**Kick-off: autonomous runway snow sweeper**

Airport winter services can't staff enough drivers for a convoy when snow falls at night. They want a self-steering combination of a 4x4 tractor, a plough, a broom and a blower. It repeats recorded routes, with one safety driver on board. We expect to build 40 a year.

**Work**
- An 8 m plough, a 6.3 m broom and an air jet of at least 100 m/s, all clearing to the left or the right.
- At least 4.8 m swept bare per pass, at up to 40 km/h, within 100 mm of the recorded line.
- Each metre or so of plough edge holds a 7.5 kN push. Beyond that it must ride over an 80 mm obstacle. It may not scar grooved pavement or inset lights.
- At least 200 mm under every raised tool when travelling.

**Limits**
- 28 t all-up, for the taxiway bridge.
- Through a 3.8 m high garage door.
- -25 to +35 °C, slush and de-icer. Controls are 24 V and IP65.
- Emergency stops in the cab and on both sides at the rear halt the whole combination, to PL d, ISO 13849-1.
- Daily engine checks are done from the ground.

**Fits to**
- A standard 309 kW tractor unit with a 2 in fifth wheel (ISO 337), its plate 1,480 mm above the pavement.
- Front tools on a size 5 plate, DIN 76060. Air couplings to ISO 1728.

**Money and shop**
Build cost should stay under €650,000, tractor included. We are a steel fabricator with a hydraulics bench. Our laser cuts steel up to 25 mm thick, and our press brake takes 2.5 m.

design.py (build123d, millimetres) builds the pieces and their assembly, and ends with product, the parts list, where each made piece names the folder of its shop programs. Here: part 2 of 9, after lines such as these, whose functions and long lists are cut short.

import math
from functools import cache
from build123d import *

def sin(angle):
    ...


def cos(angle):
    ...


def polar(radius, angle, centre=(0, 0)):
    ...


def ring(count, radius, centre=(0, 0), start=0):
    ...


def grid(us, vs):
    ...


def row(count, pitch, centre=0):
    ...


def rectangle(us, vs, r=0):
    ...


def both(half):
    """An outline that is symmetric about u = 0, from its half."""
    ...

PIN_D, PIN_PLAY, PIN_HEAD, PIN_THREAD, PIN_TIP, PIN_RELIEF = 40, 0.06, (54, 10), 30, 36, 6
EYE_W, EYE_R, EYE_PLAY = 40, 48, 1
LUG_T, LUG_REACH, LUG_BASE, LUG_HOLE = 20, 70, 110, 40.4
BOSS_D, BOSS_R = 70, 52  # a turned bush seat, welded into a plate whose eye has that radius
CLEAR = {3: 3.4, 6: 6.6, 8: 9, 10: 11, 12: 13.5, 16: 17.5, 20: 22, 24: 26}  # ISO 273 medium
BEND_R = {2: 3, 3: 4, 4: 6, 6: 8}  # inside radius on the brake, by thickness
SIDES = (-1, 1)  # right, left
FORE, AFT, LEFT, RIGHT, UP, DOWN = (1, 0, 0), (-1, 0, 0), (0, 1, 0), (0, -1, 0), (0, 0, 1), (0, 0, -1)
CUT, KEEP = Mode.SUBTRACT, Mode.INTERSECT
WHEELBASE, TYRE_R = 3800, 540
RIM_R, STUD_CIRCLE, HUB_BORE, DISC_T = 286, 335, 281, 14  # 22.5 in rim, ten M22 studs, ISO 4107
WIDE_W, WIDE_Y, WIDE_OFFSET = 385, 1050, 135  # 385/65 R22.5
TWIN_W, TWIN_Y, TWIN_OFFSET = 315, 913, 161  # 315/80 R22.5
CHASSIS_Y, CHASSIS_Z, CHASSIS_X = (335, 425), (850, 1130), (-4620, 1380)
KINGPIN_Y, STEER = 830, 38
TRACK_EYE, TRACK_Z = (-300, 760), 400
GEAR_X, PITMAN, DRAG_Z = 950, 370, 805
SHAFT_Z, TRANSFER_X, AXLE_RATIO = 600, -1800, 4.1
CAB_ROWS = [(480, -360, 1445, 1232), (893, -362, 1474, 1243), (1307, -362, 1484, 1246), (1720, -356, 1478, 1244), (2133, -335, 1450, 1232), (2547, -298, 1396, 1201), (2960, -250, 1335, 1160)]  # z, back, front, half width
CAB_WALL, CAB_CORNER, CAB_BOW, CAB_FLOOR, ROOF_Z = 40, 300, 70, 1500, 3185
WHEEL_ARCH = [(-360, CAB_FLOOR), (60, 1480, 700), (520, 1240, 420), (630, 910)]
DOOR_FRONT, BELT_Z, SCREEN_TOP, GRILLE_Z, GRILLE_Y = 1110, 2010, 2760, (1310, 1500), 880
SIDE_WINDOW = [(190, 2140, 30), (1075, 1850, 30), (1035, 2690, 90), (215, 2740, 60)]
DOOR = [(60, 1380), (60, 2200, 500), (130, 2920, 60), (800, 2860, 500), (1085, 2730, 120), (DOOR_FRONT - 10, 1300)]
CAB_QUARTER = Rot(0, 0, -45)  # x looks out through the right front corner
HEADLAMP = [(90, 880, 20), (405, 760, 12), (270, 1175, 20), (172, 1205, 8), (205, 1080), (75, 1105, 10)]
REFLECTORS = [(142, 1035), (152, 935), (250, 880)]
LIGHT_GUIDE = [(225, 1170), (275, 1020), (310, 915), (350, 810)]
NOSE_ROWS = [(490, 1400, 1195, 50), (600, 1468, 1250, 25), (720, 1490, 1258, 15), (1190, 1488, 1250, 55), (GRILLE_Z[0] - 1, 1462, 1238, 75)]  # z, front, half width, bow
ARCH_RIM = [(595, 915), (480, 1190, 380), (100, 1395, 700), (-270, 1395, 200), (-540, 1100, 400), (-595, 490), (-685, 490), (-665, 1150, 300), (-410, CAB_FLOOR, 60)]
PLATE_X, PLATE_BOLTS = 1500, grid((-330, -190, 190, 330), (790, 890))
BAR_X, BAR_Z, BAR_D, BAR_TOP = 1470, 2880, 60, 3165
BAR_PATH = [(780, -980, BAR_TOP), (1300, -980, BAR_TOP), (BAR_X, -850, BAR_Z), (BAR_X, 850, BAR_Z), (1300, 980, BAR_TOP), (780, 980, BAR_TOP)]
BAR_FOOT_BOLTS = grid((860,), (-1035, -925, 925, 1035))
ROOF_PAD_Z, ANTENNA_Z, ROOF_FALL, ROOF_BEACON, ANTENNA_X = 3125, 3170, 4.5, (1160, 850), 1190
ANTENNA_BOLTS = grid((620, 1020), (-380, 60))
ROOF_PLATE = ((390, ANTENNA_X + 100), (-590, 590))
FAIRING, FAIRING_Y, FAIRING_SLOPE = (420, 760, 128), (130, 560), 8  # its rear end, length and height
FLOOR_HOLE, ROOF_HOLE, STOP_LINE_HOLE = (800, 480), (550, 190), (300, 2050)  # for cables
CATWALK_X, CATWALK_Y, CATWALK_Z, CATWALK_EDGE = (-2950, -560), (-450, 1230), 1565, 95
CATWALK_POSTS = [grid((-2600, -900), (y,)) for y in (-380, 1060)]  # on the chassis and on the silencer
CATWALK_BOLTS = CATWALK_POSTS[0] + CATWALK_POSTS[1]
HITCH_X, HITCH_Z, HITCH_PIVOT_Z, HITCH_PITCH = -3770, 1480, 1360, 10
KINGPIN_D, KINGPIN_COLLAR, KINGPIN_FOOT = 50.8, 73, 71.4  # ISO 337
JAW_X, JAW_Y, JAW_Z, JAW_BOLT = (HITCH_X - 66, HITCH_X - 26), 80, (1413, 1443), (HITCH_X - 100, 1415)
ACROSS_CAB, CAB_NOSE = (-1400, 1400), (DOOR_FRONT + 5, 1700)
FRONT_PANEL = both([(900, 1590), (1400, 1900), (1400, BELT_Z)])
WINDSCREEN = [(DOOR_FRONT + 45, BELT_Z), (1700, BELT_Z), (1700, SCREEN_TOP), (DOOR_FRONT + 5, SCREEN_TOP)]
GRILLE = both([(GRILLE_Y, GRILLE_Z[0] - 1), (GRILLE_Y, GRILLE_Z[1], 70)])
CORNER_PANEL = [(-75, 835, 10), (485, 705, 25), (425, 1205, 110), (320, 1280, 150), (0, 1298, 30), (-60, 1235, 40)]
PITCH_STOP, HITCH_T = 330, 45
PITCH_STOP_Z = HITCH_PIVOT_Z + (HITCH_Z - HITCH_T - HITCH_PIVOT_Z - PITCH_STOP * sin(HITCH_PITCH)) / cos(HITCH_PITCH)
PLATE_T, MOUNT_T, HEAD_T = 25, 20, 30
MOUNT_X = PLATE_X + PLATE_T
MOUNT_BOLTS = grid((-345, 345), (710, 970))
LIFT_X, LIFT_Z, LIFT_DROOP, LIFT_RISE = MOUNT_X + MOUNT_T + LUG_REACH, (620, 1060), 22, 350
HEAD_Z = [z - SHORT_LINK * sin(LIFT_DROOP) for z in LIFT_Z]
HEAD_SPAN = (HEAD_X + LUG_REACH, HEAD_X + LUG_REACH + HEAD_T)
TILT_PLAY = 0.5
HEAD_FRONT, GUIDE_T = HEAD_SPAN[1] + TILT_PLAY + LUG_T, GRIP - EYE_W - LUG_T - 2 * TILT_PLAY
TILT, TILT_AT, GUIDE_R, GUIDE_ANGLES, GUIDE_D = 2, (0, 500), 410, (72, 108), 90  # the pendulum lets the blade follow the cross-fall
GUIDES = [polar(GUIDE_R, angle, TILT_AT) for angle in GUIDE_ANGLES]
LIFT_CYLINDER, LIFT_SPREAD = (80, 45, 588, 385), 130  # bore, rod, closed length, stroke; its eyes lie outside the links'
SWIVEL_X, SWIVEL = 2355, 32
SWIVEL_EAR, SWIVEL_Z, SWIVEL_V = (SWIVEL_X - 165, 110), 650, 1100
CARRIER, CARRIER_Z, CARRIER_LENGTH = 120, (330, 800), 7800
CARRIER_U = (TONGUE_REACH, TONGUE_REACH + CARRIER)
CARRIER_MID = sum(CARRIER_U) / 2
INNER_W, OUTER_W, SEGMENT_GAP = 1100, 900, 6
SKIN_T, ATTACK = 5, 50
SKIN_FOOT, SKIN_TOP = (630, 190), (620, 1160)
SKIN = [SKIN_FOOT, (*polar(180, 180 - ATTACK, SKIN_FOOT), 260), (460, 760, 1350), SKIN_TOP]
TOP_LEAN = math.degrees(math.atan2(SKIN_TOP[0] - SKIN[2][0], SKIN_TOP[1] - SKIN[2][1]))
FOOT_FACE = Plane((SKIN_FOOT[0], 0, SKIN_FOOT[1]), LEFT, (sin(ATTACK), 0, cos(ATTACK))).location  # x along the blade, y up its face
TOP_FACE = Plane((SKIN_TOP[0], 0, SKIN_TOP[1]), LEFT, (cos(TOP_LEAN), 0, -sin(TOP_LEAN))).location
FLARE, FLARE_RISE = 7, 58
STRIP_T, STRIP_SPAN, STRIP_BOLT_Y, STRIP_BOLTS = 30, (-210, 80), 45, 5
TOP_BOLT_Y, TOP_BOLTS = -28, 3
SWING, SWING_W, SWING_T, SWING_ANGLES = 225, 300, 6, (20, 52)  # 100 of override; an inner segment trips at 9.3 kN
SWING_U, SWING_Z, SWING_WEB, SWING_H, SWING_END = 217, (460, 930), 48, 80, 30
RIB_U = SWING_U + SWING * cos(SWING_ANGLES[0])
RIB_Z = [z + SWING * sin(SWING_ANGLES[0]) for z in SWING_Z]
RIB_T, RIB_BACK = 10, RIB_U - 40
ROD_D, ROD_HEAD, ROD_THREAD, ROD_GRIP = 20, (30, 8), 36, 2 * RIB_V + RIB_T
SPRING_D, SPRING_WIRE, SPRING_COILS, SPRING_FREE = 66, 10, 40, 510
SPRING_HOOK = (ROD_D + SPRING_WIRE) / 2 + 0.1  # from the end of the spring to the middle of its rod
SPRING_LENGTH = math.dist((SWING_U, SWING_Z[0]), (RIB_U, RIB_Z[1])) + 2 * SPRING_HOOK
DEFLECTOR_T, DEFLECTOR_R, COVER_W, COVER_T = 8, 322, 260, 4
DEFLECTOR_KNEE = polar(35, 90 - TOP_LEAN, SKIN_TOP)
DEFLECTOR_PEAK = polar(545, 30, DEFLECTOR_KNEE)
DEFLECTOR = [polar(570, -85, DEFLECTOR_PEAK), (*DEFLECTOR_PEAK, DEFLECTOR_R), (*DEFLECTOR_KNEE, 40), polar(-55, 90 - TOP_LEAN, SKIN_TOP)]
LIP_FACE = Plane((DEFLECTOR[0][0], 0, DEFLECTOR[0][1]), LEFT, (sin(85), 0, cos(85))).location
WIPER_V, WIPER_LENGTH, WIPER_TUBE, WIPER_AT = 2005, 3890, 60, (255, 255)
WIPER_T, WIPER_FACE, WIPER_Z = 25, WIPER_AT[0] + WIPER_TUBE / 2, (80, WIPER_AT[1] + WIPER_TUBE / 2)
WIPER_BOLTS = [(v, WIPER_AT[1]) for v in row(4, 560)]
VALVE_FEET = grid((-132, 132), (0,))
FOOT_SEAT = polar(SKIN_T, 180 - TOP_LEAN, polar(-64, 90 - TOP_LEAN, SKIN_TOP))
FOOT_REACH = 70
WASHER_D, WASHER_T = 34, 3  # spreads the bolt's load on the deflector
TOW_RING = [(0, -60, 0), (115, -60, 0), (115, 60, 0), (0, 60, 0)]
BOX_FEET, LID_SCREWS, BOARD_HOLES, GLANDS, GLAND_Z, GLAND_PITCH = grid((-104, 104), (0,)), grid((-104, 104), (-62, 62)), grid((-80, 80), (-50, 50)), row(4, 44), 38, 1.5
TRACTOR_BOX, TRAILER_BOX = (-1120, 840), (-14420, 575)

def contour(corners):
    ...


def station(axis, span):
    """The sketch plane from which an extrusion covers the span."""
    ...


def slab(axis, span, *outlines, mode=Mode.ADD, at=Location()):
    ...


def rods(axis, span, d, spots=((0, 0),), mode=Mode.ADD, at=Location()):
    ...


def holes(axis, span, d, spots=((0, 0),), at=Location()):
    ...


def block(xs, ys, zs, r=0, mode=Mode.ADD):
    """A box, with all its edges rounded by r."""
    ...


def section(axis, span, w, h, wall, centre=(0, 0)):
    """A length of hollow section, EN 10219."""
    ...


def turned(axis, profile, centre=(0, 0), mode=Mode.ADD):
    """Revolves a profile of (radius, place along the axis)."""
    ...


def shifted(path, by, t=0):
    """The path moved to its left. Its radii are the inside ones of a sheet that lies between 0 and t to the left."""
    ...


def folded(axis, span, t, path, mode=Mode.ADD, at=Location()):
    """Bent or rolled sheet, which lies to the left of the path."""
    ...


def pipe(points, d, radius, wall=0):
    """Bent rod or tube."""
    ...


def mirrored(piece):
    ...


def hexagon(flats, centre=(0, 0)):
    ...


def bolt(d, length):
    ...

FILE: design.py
def hub(face, clamped, nose, nuts=True):
    """Brake drum, wheel flange and hub; it runs on a collared stub that begins 245 inside the flange."""
    turned("y", [(60.1, face - 240), (200, face - 240), (200, face - 40), (185, face), (HUB_BORE / 2 - 0.5, face), (HUB_BORE / 2 - 0.5, face + clamped + 25), (127, face + nose - 10), (115, face + nose), (0, face + nose), (0, face + 16), (75.5, face + 16), (75.5, face - 5.5), (60.1, face - 5.5)])
    rods("y", (face, face + clamped + 36), 22, ring(10, STUD_CIRCLE / 2))
    if nuts:
        slab("y", (face + clamped, face + clamped + 27), *(hexagon(32, c) for c in ring(10, STUD_CIRCLE / 2)))
    rods("y", (face + nose, face + nose + 8), 18, ring(8, 75))


def stub(face, centre, side, bore=0):
    turned("y", [(bore, side * (face - 275)), (190, side * (face - 275)), (190, side * (face - 245)), (60, side * (face - 245)), (60, side * (face - 5)), (75, side * (face - 5)), (75, side * (face + 15)), (bore, side * (face + 15))], centre)


@cache
def make_front_hub():
    with BuildPart() as p:
        hub(WIDE_Y + WIDE_OFFSET, DISC_T, 105)
    return p.part


@cache
def make_rear_hub():
    """With its planetary reduction and half shaft."""
    with BuildPart() as p:
        hub(TWIN_Y - DISC_T, 2 * DISC_T, 270)
        rods("y", (1, TWIN_Y + 5), 56)
    return p.part


def make_chassis():
    (inner, outer), (low, top) = CHASSIS_Y, CHASSIS_Z
    with BuildPart() as p:
        slab("x", CHASSIS_X, *([(s * y, z) for y, z in ((inner, low), (outer, low), (outer, top), (inner, top), (inner, top - 9), (outer - 9, top - 9), (outer - 9, low + 9), (inner, low + 9))] for s in SIDES))
        slab("y", row(2, 2 * outer - 10), *(rectangle((x, x + 90), (low + 9, top - 9)) for x in (CHASSIS_X[0], -3300, -2500, CHASSIS_X[1] - 90)))
        for s in SIDES:
            block((CHASSIS_X[1], PLATE_X), (s * 150, s * 370), (740, 1100))
            slab("y", (s * inner, s * outer), *(rectangle((x, x + 90), (top, CAB_FLOOR)) for x in (-300, 1000)))
            slab("y", (s * outer, s * 560), *(rectangle((x, x + 70), (700, 1100)) for x in (-2450, -2110, -1680, -1350, -900)))
            rods("y", (s * outer, s * 560), 50, [(-WHEELBASE - 672, 900), (-WHEELBASE + 640, 900)])
        block((GEAR_X - 90, GEAR_X + 90), (outer, KINGPIN_Y - 100), (880, 1080))
        holes("x", (PLATE_X - 45, PLATE_X), 20, PLATE_BOLTS)
        rods("z", (top, CATWALK_Z - 3), 60, CATWALK_POSTS[0])
        holes("z", (CATWALK_Z - 28, CATWALK_Z), 10, CATWALK_POSTS[0])
    return p.part


@cache
def make_leaf_spring():
    with BuildPart() as p:
        slab("y", row(2, 80), [(-820, 700), (-100, 620), (100, 620), (820, 700), (820, CHASSIS_Z[0]), (730, CHASSIS_Z[0]), (760, 730), (100, 710), (-100, 710), (-760, 730), (-730, CHASSIS_Z[0]), (-820, CHASSIS_Z[0])])
        slab("y", row(2, 100), *(rectangle(row(2, 24, x), (620, 730)) for x in (-70, 70)))
    return p.part


def axle_housing(reach, way):
    slab("y", row(2, 2 * reach), rectangle(row(2, 160), row(2, 160, TYRE_R), 30))
    turned("x", [(0, -way * 150), (120, -way * 150), (185, -way * 60), (185, way * 60), (120, way * 150), (0, way * 150)], (0, TYRE_R))
    rods("x", (0, way * 340), 150, [(0, SHAFT_Z)])
    holes("x", (-way * 20, way * 340), 62.2, [(0, SHAFT_Z)])


def make_front_axle():
    with BuildPart() as p:
        axle_housing(KINGPIN_Y - 110, -1)
        for s in SIDES:
            block((-45, 45), (s * (KINGPIN_Y - 110), s * KINGPIN_Y), (470, 610))
            rods("z", (470, 610), 110, [(0, s * KINGPIN_Y)])
            holes("z", (470, 610), 50.1, [(0, s * KINGPIN_Y)])
    return p.part


def make_rear_axle():
    face = TWIN_Y - DISC_T
    with BuildPart() as p:
        axle_housing(face - 270, 1)
        for s in SIDES:
            stub(face, (0, TYRE_R), s)
            rods("x", (-330, -70), 170, [(s * 470, 480)])
        holes("y", row(2, 2 * face + 40), 58, [(0, TYRE_R)])
    return p.part


def knuckle():
    with BuildPart() as p:
        stub(WIDE_Y + WIDE_OFFSET, (0, TYRE_R), 1)
        for span in ((425, 469.5), (610.5, 655)):
            slab("z", span, rectangle((-55, 55), (KINGPIN_Y - 55, KINGPIN_Y + 85), 20))
        rods("z", (425, 655), 50, [(0, KINGPIN_Y)])
        slab("z", (TRACK_Z + 16, 445), [(0, KINGPIN_Y - 40), (0, KINGPIN_Y + 15), (TRACK_EYE[0] - 30, TRACK_EYE[1] + 25, 20), (TRACK_EYE[0] - 30, TRACK_EYE[1] - 30, 20)])
        turned("z", [(0, TRACK_Z + 16), (15, TRACK_Z + 16), (15, TRACK_Z - 16), (24, TRACK_Z - 16), (24, TRACK_Z - 26), (0, TRACK_Z - 26)], TRACK_EYE)
    return p.part


def ball_pin(centre, root, way):
    turned("z", [(0, root), (15, root), (15, root + way * 32), (24, root + way * 32), (24, root + way * 42), (0, root + way * 42)], centre)


def make_right_knuckle():
    return mirrored(knuckle())


def make_left_knuckle():
    under = DRAG_Z - 16
    with BuildPart() as p:
        add(knuckle())
        slab("x", (-28, 28), [(KINGPIN_Y + 20, 650), (KINGPIN_Y - 40, under), (KINGPIN_Y - PITMAN - 28, under), (KINGPIN_Y - PITMAN - 28, under - 32), (KINGPIN_Y - 80, under - 45), (KINGPIN_Y - 45, 650)])
        ball_pin((0, KINGPIN_Y - PITMAN), under, 1)
    return p.part


def steering_rod(axis, ends, z):
    with BuildPart() as p:
        along = ends[0][axis == "y"], ends[1][axis == "y"]
        rods(axis, along, 30, [(ends[0][axis == "x"], z)])
        rods("z", row(2, 31, z), 60, ends)
        holes("z", row(2, 32, z), 30.1, ends)
    return p.part


def make_track_rod():
    return steering_rod("y", [(TRACK_EYE[0], s * TRACK_EYE[1]) for s in SIDES], TRACK_Z)


def make_drag_link():
    return steering_rod("x", [(x, KINGPIN_Y - PITMAN) for x in (0, GEAR_X)], DRAG_Z)


def make_steering_gear():
    """Hydraulic gear, 20 to 1, with the electric steering motor on its input."""
    with BuildPart() as p:
        block(row(2, 220, GEAR_X), row(2, 200, KINGPIN_Y), (862, 1090), 25)
        rods("z", (1090, 1260), 140, [(GEAR_X, KINGPIN_Y)])
        holes("z", (862, 1000), 56.1, [(GEAR_X, KINGPIN_Y)])
        holes("z", (979.5, 1000.5), 72, [(GEAR_X, KINGPIN_Y)])
    return p.part


def make_pitman_arm():
    over = DRAG_Z + 16
    with BuildPart() as p:
        slab("z", (over, over + 26), [(GEAR_X - 45, KINGPIN_Y + 45, 35), (GEAR_X - 26, KINGPIN_Y - PITMAN - 28, 20), (GEAR_X + 26, KINGPIN_Y - PITMAN - 28, 20), (GEAR_X + 45, KINGPIN_Y + 45, 35)])
        turned("z", [(0, over), (28, over), (28, 980), (35, 980), (35, 1000), (0, 1000)], (GEAR_X, KINGPIN_Y))
        ball_pin((GEAR_X, KINGPIN_Y - PITMAN), over, -1)
    return p.part


def make_truck_engine():
    """Six cylinders, 309 kW and 2100 N m, with the pump for the plough on its power take-off."""
    with BuildPart() as p:
        slab("x", (-400, 900), both([(160, 750, 30), (250, 900), (250, 1080), (190, 1150), (190, 1440, 40)]))
        rods("x", (-520, -400), 540, [(0, 1010)])
        slab("z", (1440, 1480), *(rectangle(row(2, 170, x), row(2, 260), 25) for x in row(6, 200, 250)))
        rods("x", (100, 420), 210, [(-215, 1290)])
        rods("x", (-760, -500), 140, [(150, 1240)])
        slab("y", row(2, 2 * CHASSIS_Y[1] - 18), *(rectangle((x, x + 100), (940, 1020)) for x in (-400, 700)))
    return p.part


def make_truck_radiator():
    with BuildPart() as p:
        block((1110, CHASSIS_X[1] - 90), row(2, 660), (870, 1490), 15)
        rods("x", (930, 1110), 580, [(0, 1180)])
    return p.part


def make_truck_gearbox():
    """Twelve automated speeds and the transfer case."""
    with BuildPart() as p:
        turned("x", [(0, -520), (165, -520), (165, -770), (230, -800), (230, -1350, 40), (120, -1450), (50, -1460), (50, TRANSFER_X), (0, TRANSFER_X)], (0, 980))
        slab("x", row(2, 300, TRANSFER_X), rectangle(row(2, 380), (470, 1110), 150))
        block(row(2, 120, TRANSFER_X), row(2, 2 * CHASSIS_Y[1] - 18), (920, 1040))
        holes("x", row(2, 300, TRANSFER_X), 62.2, [(0, SHAFT_Z)])
        holes("x", row(2, 44, TRANSFER_X), 82, [(0, SHAFT_Z)])
    return p.part


def propeller_shaft(axle_x, way):
    start, end = TRANSFER_X, axle_x + way * 19.5
    steps = [(40, 0), (40, 21), (31, 21), (31, 155), (75, 155), (75, 260), (48, 280)]
    with BuildPart() as p:
        turned("x", [(0, start), *((r, start + way * s) for r, s in steps), (48, end - way * 490), (75, end - way * 470), (75, end - way * 365), (31, end - way * 365), (31, end), (0, end)], (0, SHAFT_Z))
    return p.part


def make_front_shaft():
    return propeller_shaft(0, 1)


def make_rear_shaft():
    return propeller_shaft(-WHEELBASE, -1)


def cab_plan(z, back, front, half, inset, bow=CAB_BOW):
    corners = [(back + inset, inset - half, max(130 - inset, 25)), (front - bow - inset, inset - half, max(CAB_CORNER - inset, 60)), (front + 18 - inset, 0, 4500)]
    return Pos(0, 0, z) * contour([*corners, *((x, -y, r) for x, y, r in corners[1::-1])])


def nose_skin(inset):
    """The bumper's outside: it juts under the headlamps, and falls back below and above them."""
    return Solid.make_loft([cab_plan(z, 0, front, half, inset, bow) for z, front, half, bow in NOSE_ROWS], ruled=True)


def quarter(outline):
    return CAB_QUARTER * zone("x", (1600, 2000), outline)


@cache
def cab_skin(inset):
    """The cab's outside, from bumper to gutter, moved in by inset."""
    return Solid.make_loft([cab_plan(*r, inset) for r in CAB_ROWS])


def cab_layer(outer, inner):
    room = Solid.make_loft([cab_plan(*r, inner) for r in CAB_ROWS[::3]], True) if inner == CAB_WALL else cab_skin(inner)  # the lining is in straight panels
    return cab_skin(outer) - room


def zone(axis, span, outline):
    plane = station(axis, span)
    return Solid.extrude(plane * Face(contour(outline)), plane.z_dir * abs(span[1] - span[0]))


def make_cab():
    with BuildPart() as p:
        add(cab_layer(0, CAB_WALL))
        slab("y", ACROSS_CAB, [(-500, 400), (-500, CAB_FLOOR), *WHEEL_ARCH, (DOOR_FRONT - 10, 835), (DOOR_FRONT - 10, GRILLE_Z[0]), (1700, GRILLE_Z[0]), (1700, 400)], SIDE_WINDOW, WINDSCREEN, mode=CUT)
        slab("x", CAB_NOSE, FRONT_PANEL, GRILLE, mode=CUT)
        seam = zone("y", ACROSS_CAB, shifted(DOOR, 0, 9) + shifted(DOOR, 9, 9)[::-1]) + zone("y", ACROSS_CAB, rectangle((-500, 60), (1945, 1954)))
        add(seam - cab_skin(8), mode=CUT)
        slab("z", (CAB_FLOOR, CAB_FLOOR + 30), rectangle((-335, DOOR_FRONT), row(2, 2440), 110))
        holes("z", (CAB_FLOOR, CAB_FLOOR + 30), 70, [FLOOR_HOLE])
        holes("x", (-400, -250), 14, [STOP_LINE_HOLE])
    return p.part


def make_cab_roof():
    z, *plan = CAB_ROWS[-1]

    def fall(share):
        return Pos(0, 0, z + (ROOF_Z - z) * share) * Rot(0, ROOF_FALL * share, 0)

    with BuildPart() as p:
        add(Solid.make_loft([fall(sin(a)) * cab_plan(0, *plan, 150 * (1 - cos(a))) for a in range(0, 91, 15)]))
        slab("z", (z, z + 70), rectangle((-100, 1100), row(2, 2000), 200), mode=CUT)
        slab("z", (-5, 12), *(rectangle((-20, 500), row(2, 90, y), 30) for y in row(5, 380)), at=fall(1))
        slab("z", (z + 90, ROOF_PAD_Z), *(rectangle((800, 920), row(2, 170, s * 980), 20) for s in SIDES))
        rods("z", (z + 90, ANTENNA_Z), 50, ANTENNA_BOLTS)
        holes("z", (ROOF_PAD_Z - 20, ROOF_PAD_Z), 10, BAR_FOOT_BOLTS)
        holes("z", (ANTENNA_Z - 20, ANTENNA_Z), 10, ANTENNA_BOLTS)
        holes("z", (z, ROOF_Z + 20), 40, [ROOF_HOLE])
    return p.part


def make_windscreen():
    return cab_layer(5, 13) & zone("y", ACROSS_CAB, WINDSCREEN)


def make_right_window():
    return cab_layer(12, 18) & zone("y", (-1400, 0), SIDE_WINDOW)


def make_left_window():
    return mirrored(make_right_window())


def make_sun_visor():
    z, back, front, half = CAB_ROWS[-1]
    with BuildPart() as p:
        add(Solid.make_loft([cab_plan(SCREEN_TOP, back, front + 100, half + 30, 0), cab_plan(z - 1, back, front + 25, half + 10, 0)]))
        add(cab_skin(0), mode=CUT)
        slab("y", ACROSS_CAB, rectangle((-500, DOOR_FRONT + 20), (SCREEN_TOP - 10, z)), mode=CUT)
    return p.part


def make_front_panel():
    """With its two grab recesses, the trim strip and the wipers."""
    with BuildPart() as p:
        add(cab_layer(-5, CAB_WALL) & zone("x", CAB_NOSE, FRONT_PANEL))
        add(zone("x", CAB_NOSE, both([(930, 1825), (960, 1850)])) & cab_layer(-14, 10))
        for s in SIDES:
            add(zone("x", CAB_NOSE, rectangle(row(2, 440, s * 510), (1895, 1965), 20)) - cab_skin(22), mode=CUT)
            block((1425, 1472), row(2, 300, s * 510), (1935, 1955))
        for y in (-150, 760):
            pipe([(1440 if y < 0 else 1415, y, 1875), (1510, y, 1875), (1492, y - 110, 2060), (1480 if y < 0 else 1492, y - 760, 2065)], 22, 30)
    return p.part


def make_grille():
    with BuildPart() as p:
        add(cab_layer(12, CAB_WALL) & zone("x", CAB_NOSE, GRILLE))
        slab("x", CAB_NOSE, *(rectangle(row(2, 330, y), row(2, 44, z), 12) for y, z in grid(row(4, 390), (1365, 1445))), mode=CUT)
    return p.part


@cache
def make_right_corner():
    with BuildPart() as p:
        add(nose_skin(0) & quarter(CORNER_PANEL))
        add([nose_skin(CAB_WALL), quarter(HEADLAMP)], mode=CUT)
    return p.part


def make_left_corner():
    return mirrored(make_right_corner())


def on_quarter(v, z, out):
    """The point that stands so far out from the bumper's corner."""
    ray = Axis((1600, v, z), FORE).located(CAB_QUARTER)
    return max((hit for hit, _ in nose_skin(0).find_intersection_points(ray)), key=ray.direction.dot) + ray.direction * out


@cache
def make_right_headlamp():
    """Three reflector bowls, and the light guide that sweeps down beside them."""
    with BuildPart() as p:
        add(nose_skin(6) & quarter(HEADLAMP))
        add(nose_skin(CAB_WALL + 10), mode=CUT)
        add([Solid.make_sphere(54, Plane(on_quarter(v, z, 24), z_dir=UP)) for v, z in REFLECTORS], mode=CUT)
        pipe([on_quarter(v, z, -10) for v, z in LIGHT_GUIDE], 26, 200)
    return p.part


def make_left_headlamp():
    return mirrored(make_right_headlamp())


@cache
def make_bumper():
    """Two end caps with their steps, and a ribbed middle that lies back between them."""
    corner = quarter(CORNER_PANEL)
    with BuildPart() as p:
        add(nose_skin(0) & zone("y", ACROSS_CAB, [(630, 400), (1700, 400), (1700, 1400), (DOOR_FRONT - 10, 1400), (DOOR_FRONT - 10, 835), (630, 910)]))
        add([nose_skin(CAB_WALL + 20), corner, corner.mirror(Plane.XZ)], mode=CUT)
        add(zone("x", CAB_NOSE, both([(900, 480), (660, 860, 40), (740, 1130, 20)])) - nose_skin(28), mode=CUT)
        slab("x", CAB_NOSE, both([(800, 480), (700, 610, 30)]), *(rectangle(row(2, 200, y), row(2, 44, z), 12) for y, z in grid((-520, 520), row(4, 90, 930))), mode=CUT)
        slab("x", CAB_NOSE, rectangle(row(2, 740), (740, 1100)), *(rectangle(row(2, 1300), row(2, 36, z), 12) for z in (1170, 1240)), mode=CUT)
        for s in SIDES:
            slab("y", (s * 1225, s * 1400), [(690, 630, 20), (1040, 630, 20), (1040, 790, 20), (690, 845, 20)], rectangle(row(2, 12, DOOR_FRONT - 16), (480, 840)), mode=CUT)
            holes("y", (s * 1232, s * 1400), 44, [(1170, 640), (1170, 765)])
            slab("y", (s * 1150, s * 1215), [(690, 540), (690, 250, 30), (1080, 250, 30), (1080, 540), (1020, 540), (1000, 320), (770, 320), (750, 540)])
    return p.part


def make_right_wheel_arch():
    with BuildPart() as p:
        folded("y", (-1262, -950), 45, [(-660, 520), (-660, 1130, 250), (-400, CAB_FLOOR), (-360, CAB_FLOOR), *((x, z, r - 45) for x, z, r in WHEEL_ARCH[1:3]), WHEEL_ARCH[-1]][::-1])
        slab("x", (-700, -500), [(-1150, 500), (-1150, 850), (-940, 1000), (-940, 500)], mode=CUT)
        slab("y", (-1285, -1250), [*ARCH_RIM, *WHEEL_ARCH[1:]])
        slab("y", (-965, -950), [(-640, 1150), (-390, 1470), (60, 1450), (400, 1290), (520, 1150)])
    return p.part


def make_left_wheel_arch():
    return mirrored(make_right_wheel_arch())


def door_fittings():
    """Mirrors on their arm, of the right door."""
    pipe([(1040, -1150, 2730), (950, -1440, 2620), (950, -1440, 1990), (1050, -1200, 1800)], 36, 60)
    block((800, 935), (-1560, -1330), (2230, 2600), 50)
    block((800, 935), (-1550, -1340), (2010, 2210), 50)
    add(cab_skin(0), mode=CUT)


def make_right_mirror():
    with BuildPart() as p:
        door_fittings()
    return p.part


def make_left_mirror():
    return mirrored(make_right_mirror())


def make_kerb_mirror():
    with BuildPart() as p:
        block((290, 590), (-1400, -1220), (2690, 2790), 40)
        block((480, 600), (-1300, -1150), (2760, 2830), 20)
        add(cab_skin(0), mode=CUT)
    return p.part


def make_front_mirror():
    with BuildPart() as p:
        block((1440, 1620), (-1030, -780), (2580, 2700), 50)
        pipe([(1500, -900, 2660), (1480, -900, 2790), (1330, -900, 2800)], 40, 45)
        add(make_sun_visor(), mode=CUT)
        add(cab_skin(0), mode=CUT)
    return p.solids().sort_by(SortBy.VOLUME)[-1]


def make_right_handle():
    return cab_layer(-22, 0) & zone("y", (-1400, 0), [(125, 1690, 20), (135, 1610, 20), (375, 1540, 20), (375, 1610, 20)])


def make_left_handle():
    return mirrored(make_right_handle())


def make_right_plough_lamp():
    with BuildPart() as p:
        block((1350, 1480), (-1410, -1200), (2040, 2190), 55)
        pipe([(1400, -1300, 2060), (1400, -1300, 1960), (1240, -1160, 1940)], 34, 40)
        add(cab_skin(-5), mode=CUT)
    return p.part


def make_left_plough_lamp():
    return mirrored(make_right_plough_lamp())


@cache
def make_seat():
    floor = CAB_FLOOR + 30
    with BuildPart() as p:
        block((20, 420), (-190, 190), (floor, floor + 280))
        slab("y", (-260, 260), rectangle((-20, 520), (floor + 270, floor + 420), 55))
        slab("y", (-250, 250), [(-40, floor + 360), (100, floor + 360), (-10, floor + 1000, 60), (-150, floor + 990, 50)])
        slab("x", (-150, -30), rectangle((-140, 140), (floor + 960, floor + 1220), 60))
    return p.part


def make_dashboard():
    """With the steering wheel and the operator's panel, two-channel stop button and reset key."""
    tilt = Pos(760, 700, 2170) * Rot(0, -30, 0)
    with BuildPart() as p:
        slab("y", row(2, 2200), [(950, CAB_FLOOR + 30), (DOOR_FRONT, CAB_FLOOR + 30), (1230, 1800), (1230, 2040, 30), (900, 2090, 60), (860, 1850, 60)])
        rods("z", (-330, 10), 90, at=tilt)
        slab("z", (-10, 10), rectangle((-30, 30), (-215, 215)), rectangle((-215, 0), (-30, 30)), at=tilt)
        add(tilt * Pos(0, 0, -15) * (Solid.make_cylinder(236, 30) - Solid.make_cylinder(204, 30)))
        block((930, 970), (60, 330), (2060, 2310), 12)
        rods("z", (2060, 2125), 45, [(1000, -60)])
        rods("z", (2060, 2090), 22, [(1000, -140)])  # the reset key
    return p.part


def make_truck_tank():
    with BuildPart() as p:
        block((-2640, -1815), (-1240, -560), (650, 1160), 90)
        rods("z", (1150, 1185), 110, [(-2250, -1080)])
    return p.part


@cache
def make_tank_strap():
    with BuildPart() as p:
        slab("x", row(2, 70), rectangle((-1245, -565), (645, 1165), 95))
        slab("x", row(2, 70), rectangle((-1240, -560), (650, 1160), 90), rectangle((-640, -500), (600, 1200)), mode=CUT)
    return p.part


def make_truck_urea_tank():
    with BuildPart() as p:
        slab("x", (-1805, -1485), rectangle((-1235, -560), (650, 1160), 90))
    return p.part


def make_truck_urea_cap():
    with BuildPart() as p:
        rods("z", (1160, 1200), 85, [(-1700, -1100)])
    return p.part


def make_battery_box():
    with BuildPart() as p:
        slab("x", (-1470, -690), [(-560, 520), (-1245, 520, 50), (-1245, 1160, 70), (-560, 1160)])
        block((-1470, -690), (-1245, -1239), (868, 878), mode=CUT)
        rods("y", (-1253, -1240), 34, grid((-1410, -760), (690, 1020)))
    return p.part


def make_silencer():
    """With the air tanks behind it and two posts of the catwalk."""
    with BuildPart() as p:
        slab("x", (-1500, -720), rectangle((560, 1230), (520, 1180), 50))
        rods("x", (-2700, -1450), 320, [(720, 900), (1030, 900)])
        rods("z", (1000, CATWALK_Z - 3), 60, CATWALK_POSTS[1])
        holes("z", (CATWALK_Z - 28, CATWALK_Z), 10, CATWALK_POSTS[1])
    return p.part


def make_right_mudguard():
    path = [(-4480, 540), (-4480, 1130, 350), (-4080, 1370, 500), (-3480, 1370, 420), (-3160, 1000, 350), (-3160, 650)]
    with BuildPart() as p:
        folded("y", (-1250, -560), 14, path)
        folded("y", (-1262, -1235), 60, [(c[0], c[1], c[2] - 60) if len(c) > 2 else c for c in path[::-1]])
        for y in (-1050, -760):
            folded("y", row(2, 40, y), 24, path)
        slab("y", (-1250, -900), [(-4740, 370), (-4490, 370), (-4490, 780), (-4600, 780), (-4740, 680)])
    return p.part


def make_left_mudguard():
    return mirrored(make_right_mudguard())


@cache
def make_side_marker():
    with BuildPart() as p:
        slab("y", (-16, 0), rectangle(row(2, 100), row(2, 55), 12))
    return p.part


def make_hitch_pedestal():
    with BuildPart() as p:
        block(row(2, 900, HITCH_X), row(2, 2 * CHASSIS_Y[1]), (CHASSIS_Z[1], CHASSIS_Z[1] + 40))
        for s in SIDES:
            slab("y", (s * 330, s * 410), [(HITCH_X - 260, CHASSIS_Z[1] + 40), (HITCH_X + 260, CHASSIS_Z[1] + 40), (HITCH_X, HITCH_PIVOT_Z + 72, 50)])
            slab("y", (s * 330, s * 410), *(rectangle(row(2, 60, HITCH_X + x), (CHASSIS_Z[1] + 40, PITCH_STOP_Z)) for x in row(2, 2 * PITCH_STOP - 60)))
        holes("y", row(2, 900), 50.1, [(HITCH_X, HITCH_PIVOT_Z)])
    return p.part


def make_fifth_wheel():
    under, x = HITCH_Z - HITCH_T, HITCH_X
    with BuildPart() as p:
        slab("z", (under, HITCH_Z), rectangle((x - 440, x + 380), row(2, 900), 120))
        block((x - 150, x + 120), row(2, 2 * JAW_Y), (1385, under))
        for s in SIDES:
            slab("y", (s * 290, s * 329.5), [(x - 110, under), (x, HITCH_PIVOT_Z - 90, 45), (x + 110, under)])
            rods("y", (s * 300, s * 410), 50, [(x, HITCH_PIVOT_Z)])
        for span, d in (((JAW_Z[1], HITCH_Z), KINGPIN_COLLAR + 0.4), (JAW_Z, KINGPIN_D + 0.4), ((1385, JAW_Z[0]), KINGPIN_COLLAR + 0.4)):
            slab("z", span, [(x - 450, -190), (x - 160, -d / 2), (x + d / 2, -d / 2, d / 2), (x + d / 2, d / 2, d / 2), (x - 160, d / 2), (x - 450, 190)], mode=CUT)
        block((JAW_X[0] - 0.2, JAW_X[1] + 0.2), row(2, 2 * JAW_Y), (JAW_Z[0] - 0.2, JAW_Z[1] + 0.2), mode=CUT)
        holes("y", (-JAW_Y, 30 - JAW_Y), 12, [JAW_BOLT])
    return p.part


def make_hitch_lock():
    with BuildPart() as p:
        block(JAW_X, (-JAW_Y, JAW_Y - 10), (JAW_Z[0], HITCH_Z - HITCH_T))
        block((JAW_BOLT[0] - 20, JAW_X[1]), (-JAW_Y - 12, -JAW_Y), (1395, HITCH_Z - HITCH_T - 1))
        holes("y", (-JAW_Y - 12, -JAW_Y), CLEAR[12], [JAW_BOLT])
    return p.part


# ---------------------------------------------------------------- fitted to the tractor


def make_lamp_bar():
    with BuildPart() as p:
        pipe(BAR_PATH, BAR_D, 150, 4)
    return p.part


@cache
def make_bar_foot():
    with BuildPart() as p:
        slab("z", (ROOF_PAD_Z, BAR_TOP - BAR_D / 2), rectangle(row(2, 110), row(2, 160), 15))
        holes("z", (ROOF_PAD_Z, BAR_TOP), CLEAR[10], [(0, -55), (0, 55)])
    return p.part


@cache
def make_lamp_tab():
    with BuildPart() as p:
        slab("z", (0, 10), rectangle((-25, 85), row(2, 50), 10))
        holes("z", (0, 10), 10, [(55, 0)])
    return p.part


@cache
def make_beacon_tab():
    with BuildPart() as p:
        slab("z", (0, 10), [(-45, -100), (45, -100), (45, 45, 40), (-45, 45, 40)])
        holes("z", (0, 10), 10)
    return p.part


@cache
def make_antenna_plate():
    """Ground plane of the satellite antenna."""
    span = ANTENNA_Z, ANTENNA_Z + 10
    with BuildPart() as p:
        slab("z", span, rectangle(*ROOF_PLATE, 60))
        holes("z", span, CLEAR[10] + 1.5, ANTENNA_BOLTS)
        holes("z", span, 44, [ROOF_HOLE])
        holes("z", span, 16, [(ANTENNA_X, 0)])
    return p.part


@cache
def make_roof_fairing():
    """Rises behind the antenna, and keeps driven snow off the cables' way into the cab."""
    (_, length, height), (y0, y1), r = FAIRING, FAIRING_Y, BEND_R[3]
    with BuildPart() as p:
        folded("x", (0, length), 3, [(y1, -height), (y1, 0, r), (y0, 0, r), (y0, -height)])
        slab("y", FAIRING_Y, [(0, -height), (length, -height), (length, length * sin(FAIRING_SLOPE) / cos(FAIRING_SLOPE) - height)], mode=CUT)
    return p.part


def make_antenna():
    with BuildPart() as p:
        turned("z", [(0, -10), (8, -10), (8, 0), (95, 0), (95, 35, 15), (42, 70, 30), (32, 165, 20), (0, 165)])
    return p.part


@cache
def make_work_lamp():
    with BuildPart() as p:
        rods("z", (-10, 0), 10)
        rods("z", (0, 22), 28)
        slab("x", (-40, 35), rectangle((-62, 62), (15, 115), 30))
        slab("x", (30, 35), rectangle((-42, 42), (35, 95), 12), mode=CUT)
    return p.part


def beacon(radius, height, stem=0):
    with BuildPart() as p:
        turned("z", [(0, -10), (5, -10), (5, 0), (18, 0), (18, stem + 22), (radius, stem + 35), (radius, stem + 58), (radius - 10, stem + 60), (radius - 14, stem + height, 15), (0, stem + height)])
    return p.part


@cache
def make_amber_beacon():
    return beacon(80, 115)


def make_blue_beacon():
    return beacon(52, 220)


def make_radio_aerial():
    with BuildPart() as p:
        turned("z", [(0, -10), (5, -10), (5, 0), (20, 0), (12, 95), (60, 100), (60, 115, 6), (0, 120)])
    return p.part


@cache
def make_catwalk():
    """Its slots give grip and let the slush through."""
    (y0, y1), r, top = CATWALK_Y, BEND_R[3], (CATWALK_Z - 3, CATWALK_Z)
    with BuildPart() as p:
        folded("x", CATWALK_X, 3, [(y1, CATWALK_Z - CATWALK_EDGE), (y1, CATWALK_Z, r), (y0, CATWALK_Z, r), (y0, CATWALK_Z - CATWALK_EDGE)])
        treads = grid(row(22, 105, sum(CATWALK_X) / 2), (-190, 130)) + grid(row(22, 105, sum(CATWALK_X) / 2)[:15], (530, 850))
        slab("z", top, *(rectangle(row(2, 36, x), row(2, 270, y), 12) for x, y in treads), rectangle(row(2, 190, TRACTOR_BOX[0]), row(2, 130, 400), 30), mode=CUT)
        holes("z", top, CLEAR[12], CATWALK_BOLTS)
        holes("z", top, CLEAR[8], [(TRACTOR_BOX[0] + x, TRACTOR_BOX[1] + y) for x, y in BOX_FEET])
    return p.part


@cache
def make_catwalk_rib():
    y0, y1 = CATWALK_Y[0] + 3, CATWALK_Y[1] - 3
    with BuildPart() as p:
        slab("x", row(2, 6), [(y0, CATWALK_Z - CATWALK_EDGE), (y1, CATWALK_Z - CATWALK_EDGE), (y1, CATWALK_Z - 3, 6), (y0, CATWALK_Z - 3, 6)])
    return p.part


# ---------------------------------------------------------------- plough lift


def make_vehicle_plate():
    with BuildPart() as p:
        slab("x", (PLATE_X, MOUNT_X), rectangle(row(2, 780), (600, 1180), 25))
        holes("x", (PLATE_X, MOUNT_X), CLEAR[20], PLATE_BOLTS)
        holes("x", (PLATE_X, MOUNT_X), 24, MOUNT_BOLTS)
    return p.part


def make_mount_plate():
    span = (MOUNT_X, MOUNT_X + MOUNT_T)
    with BuildPart() as p:
        slab("x", span, both([(150, LIFT_Z[0] - LIFT_SPREAD - 70, 25), (390, 550, 25), (390, 1200, 25), (200, 1330, 25)]))
        slab("x", span, *(rectangle((s * 160, s * 360), (760, 920), 25) for s in SIDES), mode=CUT)
        holes("x", span, CLEAR[24], MOUNT_BOLTS)
        holes("x", span, 10, [(x, 1240 + y) for x, y in VALVE_FEET])
    return p.part

@cache
def make_head_plate():
    """Waisted where the swivel cylinders swing past. The ends of its two slots stop the pendulum."""
    reach = TILT - math.degrees(1 / GUIDE_R)
    with BuildPart() as p:
        slab("x", HEAD_SPAN, both([(230, 275, 20), (320, 390, 20), (320, 535, 20), (120, 555, 20), (120, 745, 20), (320, 765, 20), (320, 975, 20), (70, HEAD_Z[1] + LIFT_SPREAD + 70, 20)]))
        holes("x", HEAD_SPAN, BOSS_D + 0.4, [TILT_AT])
        with BuildSketch(station("x", HEAD_SPAN)):
            for angle in GUIDE_ANGLES:
                SlotArc(Edge.make_circle(GUIDE_R, Plane((*TILT_AT, 0)), angle - reach, angle + reach), PIN_D - PIN_PLAY + 2)
        extrude(amount=HEAD_T, mode=CUT)
    return p.part


@cache
def make_pendulum_plate():
    """Its greased back bears on the head plate."""
    span = (HEAD_FRONT - LUG_T, HEAD_FRONT)
    with BuildPart() as p:
        slab("x", span, both([(210, 275, 20), (210, 560, 20), (120, 580, 20), (120, 720, 20), (210, 740, 20), (210, 950, 40)]))
        holes("x", span, LUG_HOLE, [TILT_AT, *GUIDES])
    return p.part


@cache
def make_guide_washer():
    inner, outer, end = LUG_HOLE / 2, GUIDE_D / 2, GUIDE_T / 2
    with BuildPart() as p:
        turned("z", [(inner + 1, -end), (outer - 1, -end), (outer, 1 - end), (outer, end - 1), (outer - 1, end), (inner + 1, end), (inner, end - 1), (inner, 1 - end)])
    return p.part


@cache
def make_guide_pad():
    span = (HEAD_T - EYE_W / 2 + TILT_PLAY, EYE_W / 2 + TILT_PLAY)
    with BuildPart() as p:
        rods("z", span, GUIDE_D)
        holes("z", span, LUG_HOLE)
    return p.part


@cache
def make_nose_plate():
    with BuildPart() as p:
        slab("z", row(2, LUG_T), [(HEAD_FRONT, -200), (HEAD_FRONT + 20, -200), (SWIVEL_X + 95, 0, 54), (HEAD_FRONT + 20, 200), (HEAD_FRONT, 200)])
        holes("z", row(2, LUG_T), LUG_HOLE, [(SWIVEL_X, 0)])
    return p.part


@cache
def make_ear_plate():
    x, y = SWIVEL_EAR
    with BuildPart() as p:
        slab("z", row(2, LUG_T), [(HEAD_FRONT, -115), (x - 45, -y - 45, 20), (x + 45, -y - 45, 44), (x + 45, y + 45, 44), (x - 45, y + 45, 20), (HEAD_FRONT, 115)])
        holes("z", row(2, LUG_T), LUG_HOLE, [(x, -y), (x, y)])
    return p.part


@cache
def make_valve_block():
    with BuildPart() as p:
        slab("z", (0, 10), rectangle(row(2, 300), row(2, 110), 10))
        block(row(2, 220), row(2, 90), (10, 100), 4)
        rods("y", row(2, 170), 40, [(x, 50) for x in row(4, 52)])
        rods("z", (100, 116), 24, grid(row(4, 52), (-22, 22)))
        holes("z", (0, 10), CLEAR[10], VALVE_FEET)
    return p.part


# ---------------------------------------------------------------- plough carrier


@cache
def make_carrier_tube():
    """Half the carrier's length: two meet on the centre plate."""
    with BuildPart() as p:
        section("y", (10, CARRIER_LENGTH / 2), CARRIER, CARRIER, 10)
    return p.part


def make_carrier_centre():
    with BuildPart() as p:
        slab("y", (-10, 10), rectangle((CARRIER_U[0], CARRIER_U[1] + 60), (CARRIER_Z[0] - 80, CARRIER_Z[1] + 80), 6))
    return p.part


@cache
def make_carrier_post():
    with BuildPart() as p:
        section("z", (CARRIER_Z[0] + CARRIER / 2, CARRIER_Z[1] - CARRIER / 2), 100, 150, 6, (CARRIER_U[0] + 50, 0))
    return p.part


@cache
def make_swing_bracket():
    """Its front edge stops the segment's rib at the end of the override."""
    (low, high), face, back = CARRIER_Z, CARRIER_U[1], CARRIER_MID
    stop = RIB_BACK - SWING * (cos(SWING_ANGLES[0]) - cos(SWING_ANGLES[1]))
    with BuildPart() as p:
        slab("y", row(2, RIB_T), [(face, low - 45), (stop, low + 40, 20), (stop, SWING_Z[1] + 45, 35), (back + 30, SWING_Z[1] + 45, 25), (back, high + CARRIER / 2), (face, high + CARRIER / 2), (face, high - CARRIER / 2), (back, high - CARRIER / 2), (back, low + CARRIER / 2), (face, low + CARRIER / 2)])
        holes("y", row(2, RIB_T), ROD_D + 0.4, [(SWING_U, z) for z in SWING_Z])
    return p.part


@cache
def make_swing_rest():
    """The lower link lies on it under the pull of the springs."""
    web = polar(SWING_WEB, SWING_ANGLES[0] - 90, (SWING_U, SWING_Z[0]))
    near, far = polar(40, SWING_ANGLES[0], web), polar(115, SWING_ANGLES[0], web)
    with BuildPart() as p:
        slab("y", row(2, 20), [(CARRIER_U[1], CARRIER_Z[0] - 45), (far[0] + 10, far[1] - 25, 10), far, near, (CARRIER_U[1] + 50, CARRIER_Z[0] + 45, 10), (CARRIER_U[1], CARRIER_Z[0] + 45)])
    return p.part


@cache
def make_swing_link():
    """A length of channel."""
    span, tips = (-SWING_END, SWING + SWING_END), SWING_H - SWING_WEB
    with BuildPart() as p:
        block(span, row(2, SWING_W), (-SWING_WEB, tips))
        block(span, row(2, SWING_W - 2 * SWING_T), (SWING_T - SWING_WEB, tips), mode=CUT)
        holes("y", row(2, SWING_W), ROD_D + 0.5, [(0, 0), (SWING, 0)])
    return p.part


def headed_rod(d, head, length):
    with BuildPart() as p:
        rods("z", (-length, 0), d)
        rods("z", (0, head[1]), head[0])
    return p.part


@cache
def make_swing_rod():
    return headed_rod(ROD_D, ROD_HEAD, ROD_GRIP + 30)


@cache
def make_segment_spring():
    """Its eyes hang on the lower rear and the upper front rod."""
    with BuildPart() as p:
        rods("z", (0, SPRING_LENGTH), SPRING_D)
        holes("z", (0, SPRING_LENGTH), SPRING_D - 2 * SPRING_WIRE)
        holes("y", row(2, SPRING_D), ROD_D + 0.2, [(0, SPRING_HOOK), (0, SPRING_LENGTH - SPRING_HOOK)])
    return p.part


# ---------------------------------------------------------------- blade segments


def strip_bolts(width):
    return [(v, STRIP_BOLT_Y) for v in row(STRIP_BOLTS, width / STRIP_BOLTS)]


def top_bolts(width):
    return [(v, TOP_BOLT_Y) for v in row(TOP_BOLTS, width / 2 - 90)]


def top_face(flare):
    """The top edge of the two end segments rises toward the tip."""
    return TOP_FACE * Pos(flare * 14, abs(flare) * FLARE_RISE, 0) * Rot(0, 0, flare * FLARE)


def skin(width, flare=0):
    with BuildPart() as p:
        folded("y", row(2, width - SEGMENT_GAP), SKIN_T, [*SKIN[:-1], polar(2.2 * FLARE_RISE * abs(flare), 90 - TOP_LEAN, SKIN_TOP)])
        if flare:
            slab("z", (-10, 10), rectangle(row(2, 2 * width), (0, 200)), mode=CUT, at=top_face(flare))
        holes("z", (-10, 10), CLEAR[10], strip_bolts(width), FOOT_FACE)
        holes("z", (-10, 10), CLEAR[10], top_bolts(width), top_face(flare))
    return p.part


@cache
def make_inner_skin():
    return skin(INNER_W)


@cache
def make_outer_skin():
    return skin(OUTER_W)


def make_right_end_skin():
    return skin(OUTER_W, -1)


def make_left_end_skin():
    return mirrored(make_right_end_skin())


def skin_back(by=0):
    """The back of the skin, from above the cutting strip to below the top rail."""
    path = [polar(STRIP_SPAN[1] + 6, 180 - ATTACK, SKIN_FOOT), *SKIN[1:3], polar(-62, 90 - TOP_LEAN, SKIN_TOP)]
    return shifted(path, SKIN_T + by, SKIN_T)


@cache
def make_rib():
    back = skin_back()
    with BuildPart() as p:
        slab("y", row(2, RIB_T), [*back, (RIB_BACK, RIB_Z[1] + 45, 35), (RIB_BACK, RIB_Z[0] - 60, 60), (back[0][0] - 55, back[0][1] + 5, 15)])
        holes("y", row(2, RIB_T), ROD_D + 0.4, [(RIB_U, z) for z in RIB_Z])
    return p.part


@cache
def make_edge_rib():
    with BuildPart() as p:
        slab("y", row(2, RIB_T), skin_back() + skin_back(45)[::-1])
    return p.part


def cutting_strip(width):
    with BuildPart() as p:
        slab("z", (-SKIN_T - STRIP_T, -SKIN_T), rectangle(row(2, width - SEGMENT_GAP), STRIP_SPAN))
        holes("z", (-SKIN_T - STRIP_T, -SKIN_T), CLEAR[10], strip_bolts(width))
    return p.part


@cache
def make_inner_strip():
    return cutting_strip(INNER_W)


@cache
def make_outer_strip():
    return cutting_strip(OUTER_W)


def tapped_bar(length, span, face, spots):
    with BuildPart() as p:
        slab("z", (face - 12, face), rectangle(row(2, length), span, 5))
        holes("z", (face - 12, face), 10, spots)
    return p.part


@cache
def make_inner_clamp_bar():
    return tapped_bar(INNER_W - 40, (0, 75), -SKIN_T - STRIP_T, strip_bolts(INNER_W))


@cache
def make_outer_clamp_bar():
    return tapped_bar(OUTER_W - 40, (0, 75), -SKIN_T - STRIP_T, strip_bolts(OUTER_W))


@cache
def make_inner_top_rail():
    return tapped_bar(INNER_W - 60, (-52, -6), -SKIN_T, top_bolts(INNER_W))


@cache
def make_outer_top_rail():
    return tapped_bar(OUTER_W - 60, (-52, -6), -SKIN_T, top_bolts(OUTER_W))


def cover_rivets(width, end):
    return [(end * (width / 2 - 20 - COVER_W / 2) + v, 24) for v in (-90, 90)]


def deflector(width):
    with BuildPart() as p:
        folded("y", row(2, width - 30), DEFLECTOR_T, DEFLECTOR)
        holes("z", (-1, DEFLECTOR_T + 1), CLEAR[10], top_bolts(width), TOP_FACE)
        holes("z", (-DEFLECTOR_T - 1, 1), 6.2, cover_rivets(width, -1) + cover_rivets(width, 1), LIP_FACE)
    return p.part


@cache
def make_inner_deflector():
    return deflector(INNER_W)


@cache
def make_outer_deflector():
    return deflector(OUTER_W)


@cache
def make_joint_cover():
    with BuildPart() as p:
        folded("y", row(2, COVER_W), COVER_T, [polar(12, 30, DEFLECTOR_KNEE), (*DEFLECTOR_PEAK, DEFLECTOR_R + DEFLECTOR_T), DEFLECTOR[0]])
        holes("z", (-1, COVER_T + 1), 6.2, cover_rivets(0, 0), LIP_FACE)
    return p.part


@cache
def make_cover_strip():
    with BuildPart() as p:
        slab("z", (COVER_T, COVER_T + 3), rectangle(row(2, COVER_W), (4, 44), 6))
        holes("z", (COVER_T, COVER_T + 3), 6.2, cover_rivets(0, 0))
    return p.part


@cache
def make_rivet():
    with BuildPart() as p:
        turned("z", [(0, 3), (3, 3), (5.2, 0), (3, 0), (3, -15), (5.2, -15), (3, -18), (0, -18)])
    return p.part


@cache
def make_rod_foot():
    with BuildPart() as p:
        slab("z", (0, 12), [(-35, -30, 20), (FOOT_REACH, -30), (FOOT_REACH, 30), (-35, 30, 20)])
        holes("z", (0, 12), 12)
    return p.part


@cache
def make_foot_gusset():
    u, z = FOOT_SEAT
    with BuildPart() as p:
        slab("y", row(2, 8), [FOOT_SEAT, (u - FOOT_REACH + 15, z), (u - FOOT_REACH + 15, z - 12), polar(-70, 90 - TOP_LEAN, FOOT_SEAT)])
    return p.part


@cache
def make_washer_bolt():
    with BuildPart() as p:
        add(Pos(0, 0, WASHER_T) * bolt(10, 30))
        rods("z", (0, WASHER_T), WASHER_D)
    return p.part


@cache
def make_lamp_rod():
    with BuildPart() as p:
        rods("z", (0, 780), 32)
        holes("z", (0, 30), 12)
        holes("z", (760, 780), 10)
    return p.part


@cache
def make_rod_stud():
    with BuildPart() as p:
        rods("z", (-35, 0), 12)
    return p.part


@cache
def make_marker_rod():
    with BuildPart() as p:
        turned("z", [(0, -12), (6, -12), (6, 0), (22, 0), (22, 160), (17, 170), (17, 990, 8), (0, 990)])
    return p.part


def make_tow_ring():
    with BuildPart() as p:
        pipe(TOW_RING, 16, 40)
    return p.part


# ---------------------------------------------------------------- finishing strips


@cache
def make_strip_tube():
    with BuildPart() as p:
        section("y", row(2, WIPER_LENGTH), WIPER_TUBE, WIPER_TUBE, 8, WIPER_AT)
        holes("x", (WIPER_AT[0], WIPER_FACE), 8, [(centre + v, z) for centre in row(2, WIPER_LENGTH / 2) for v, z in WIPER_BOLTS])
    return p.part
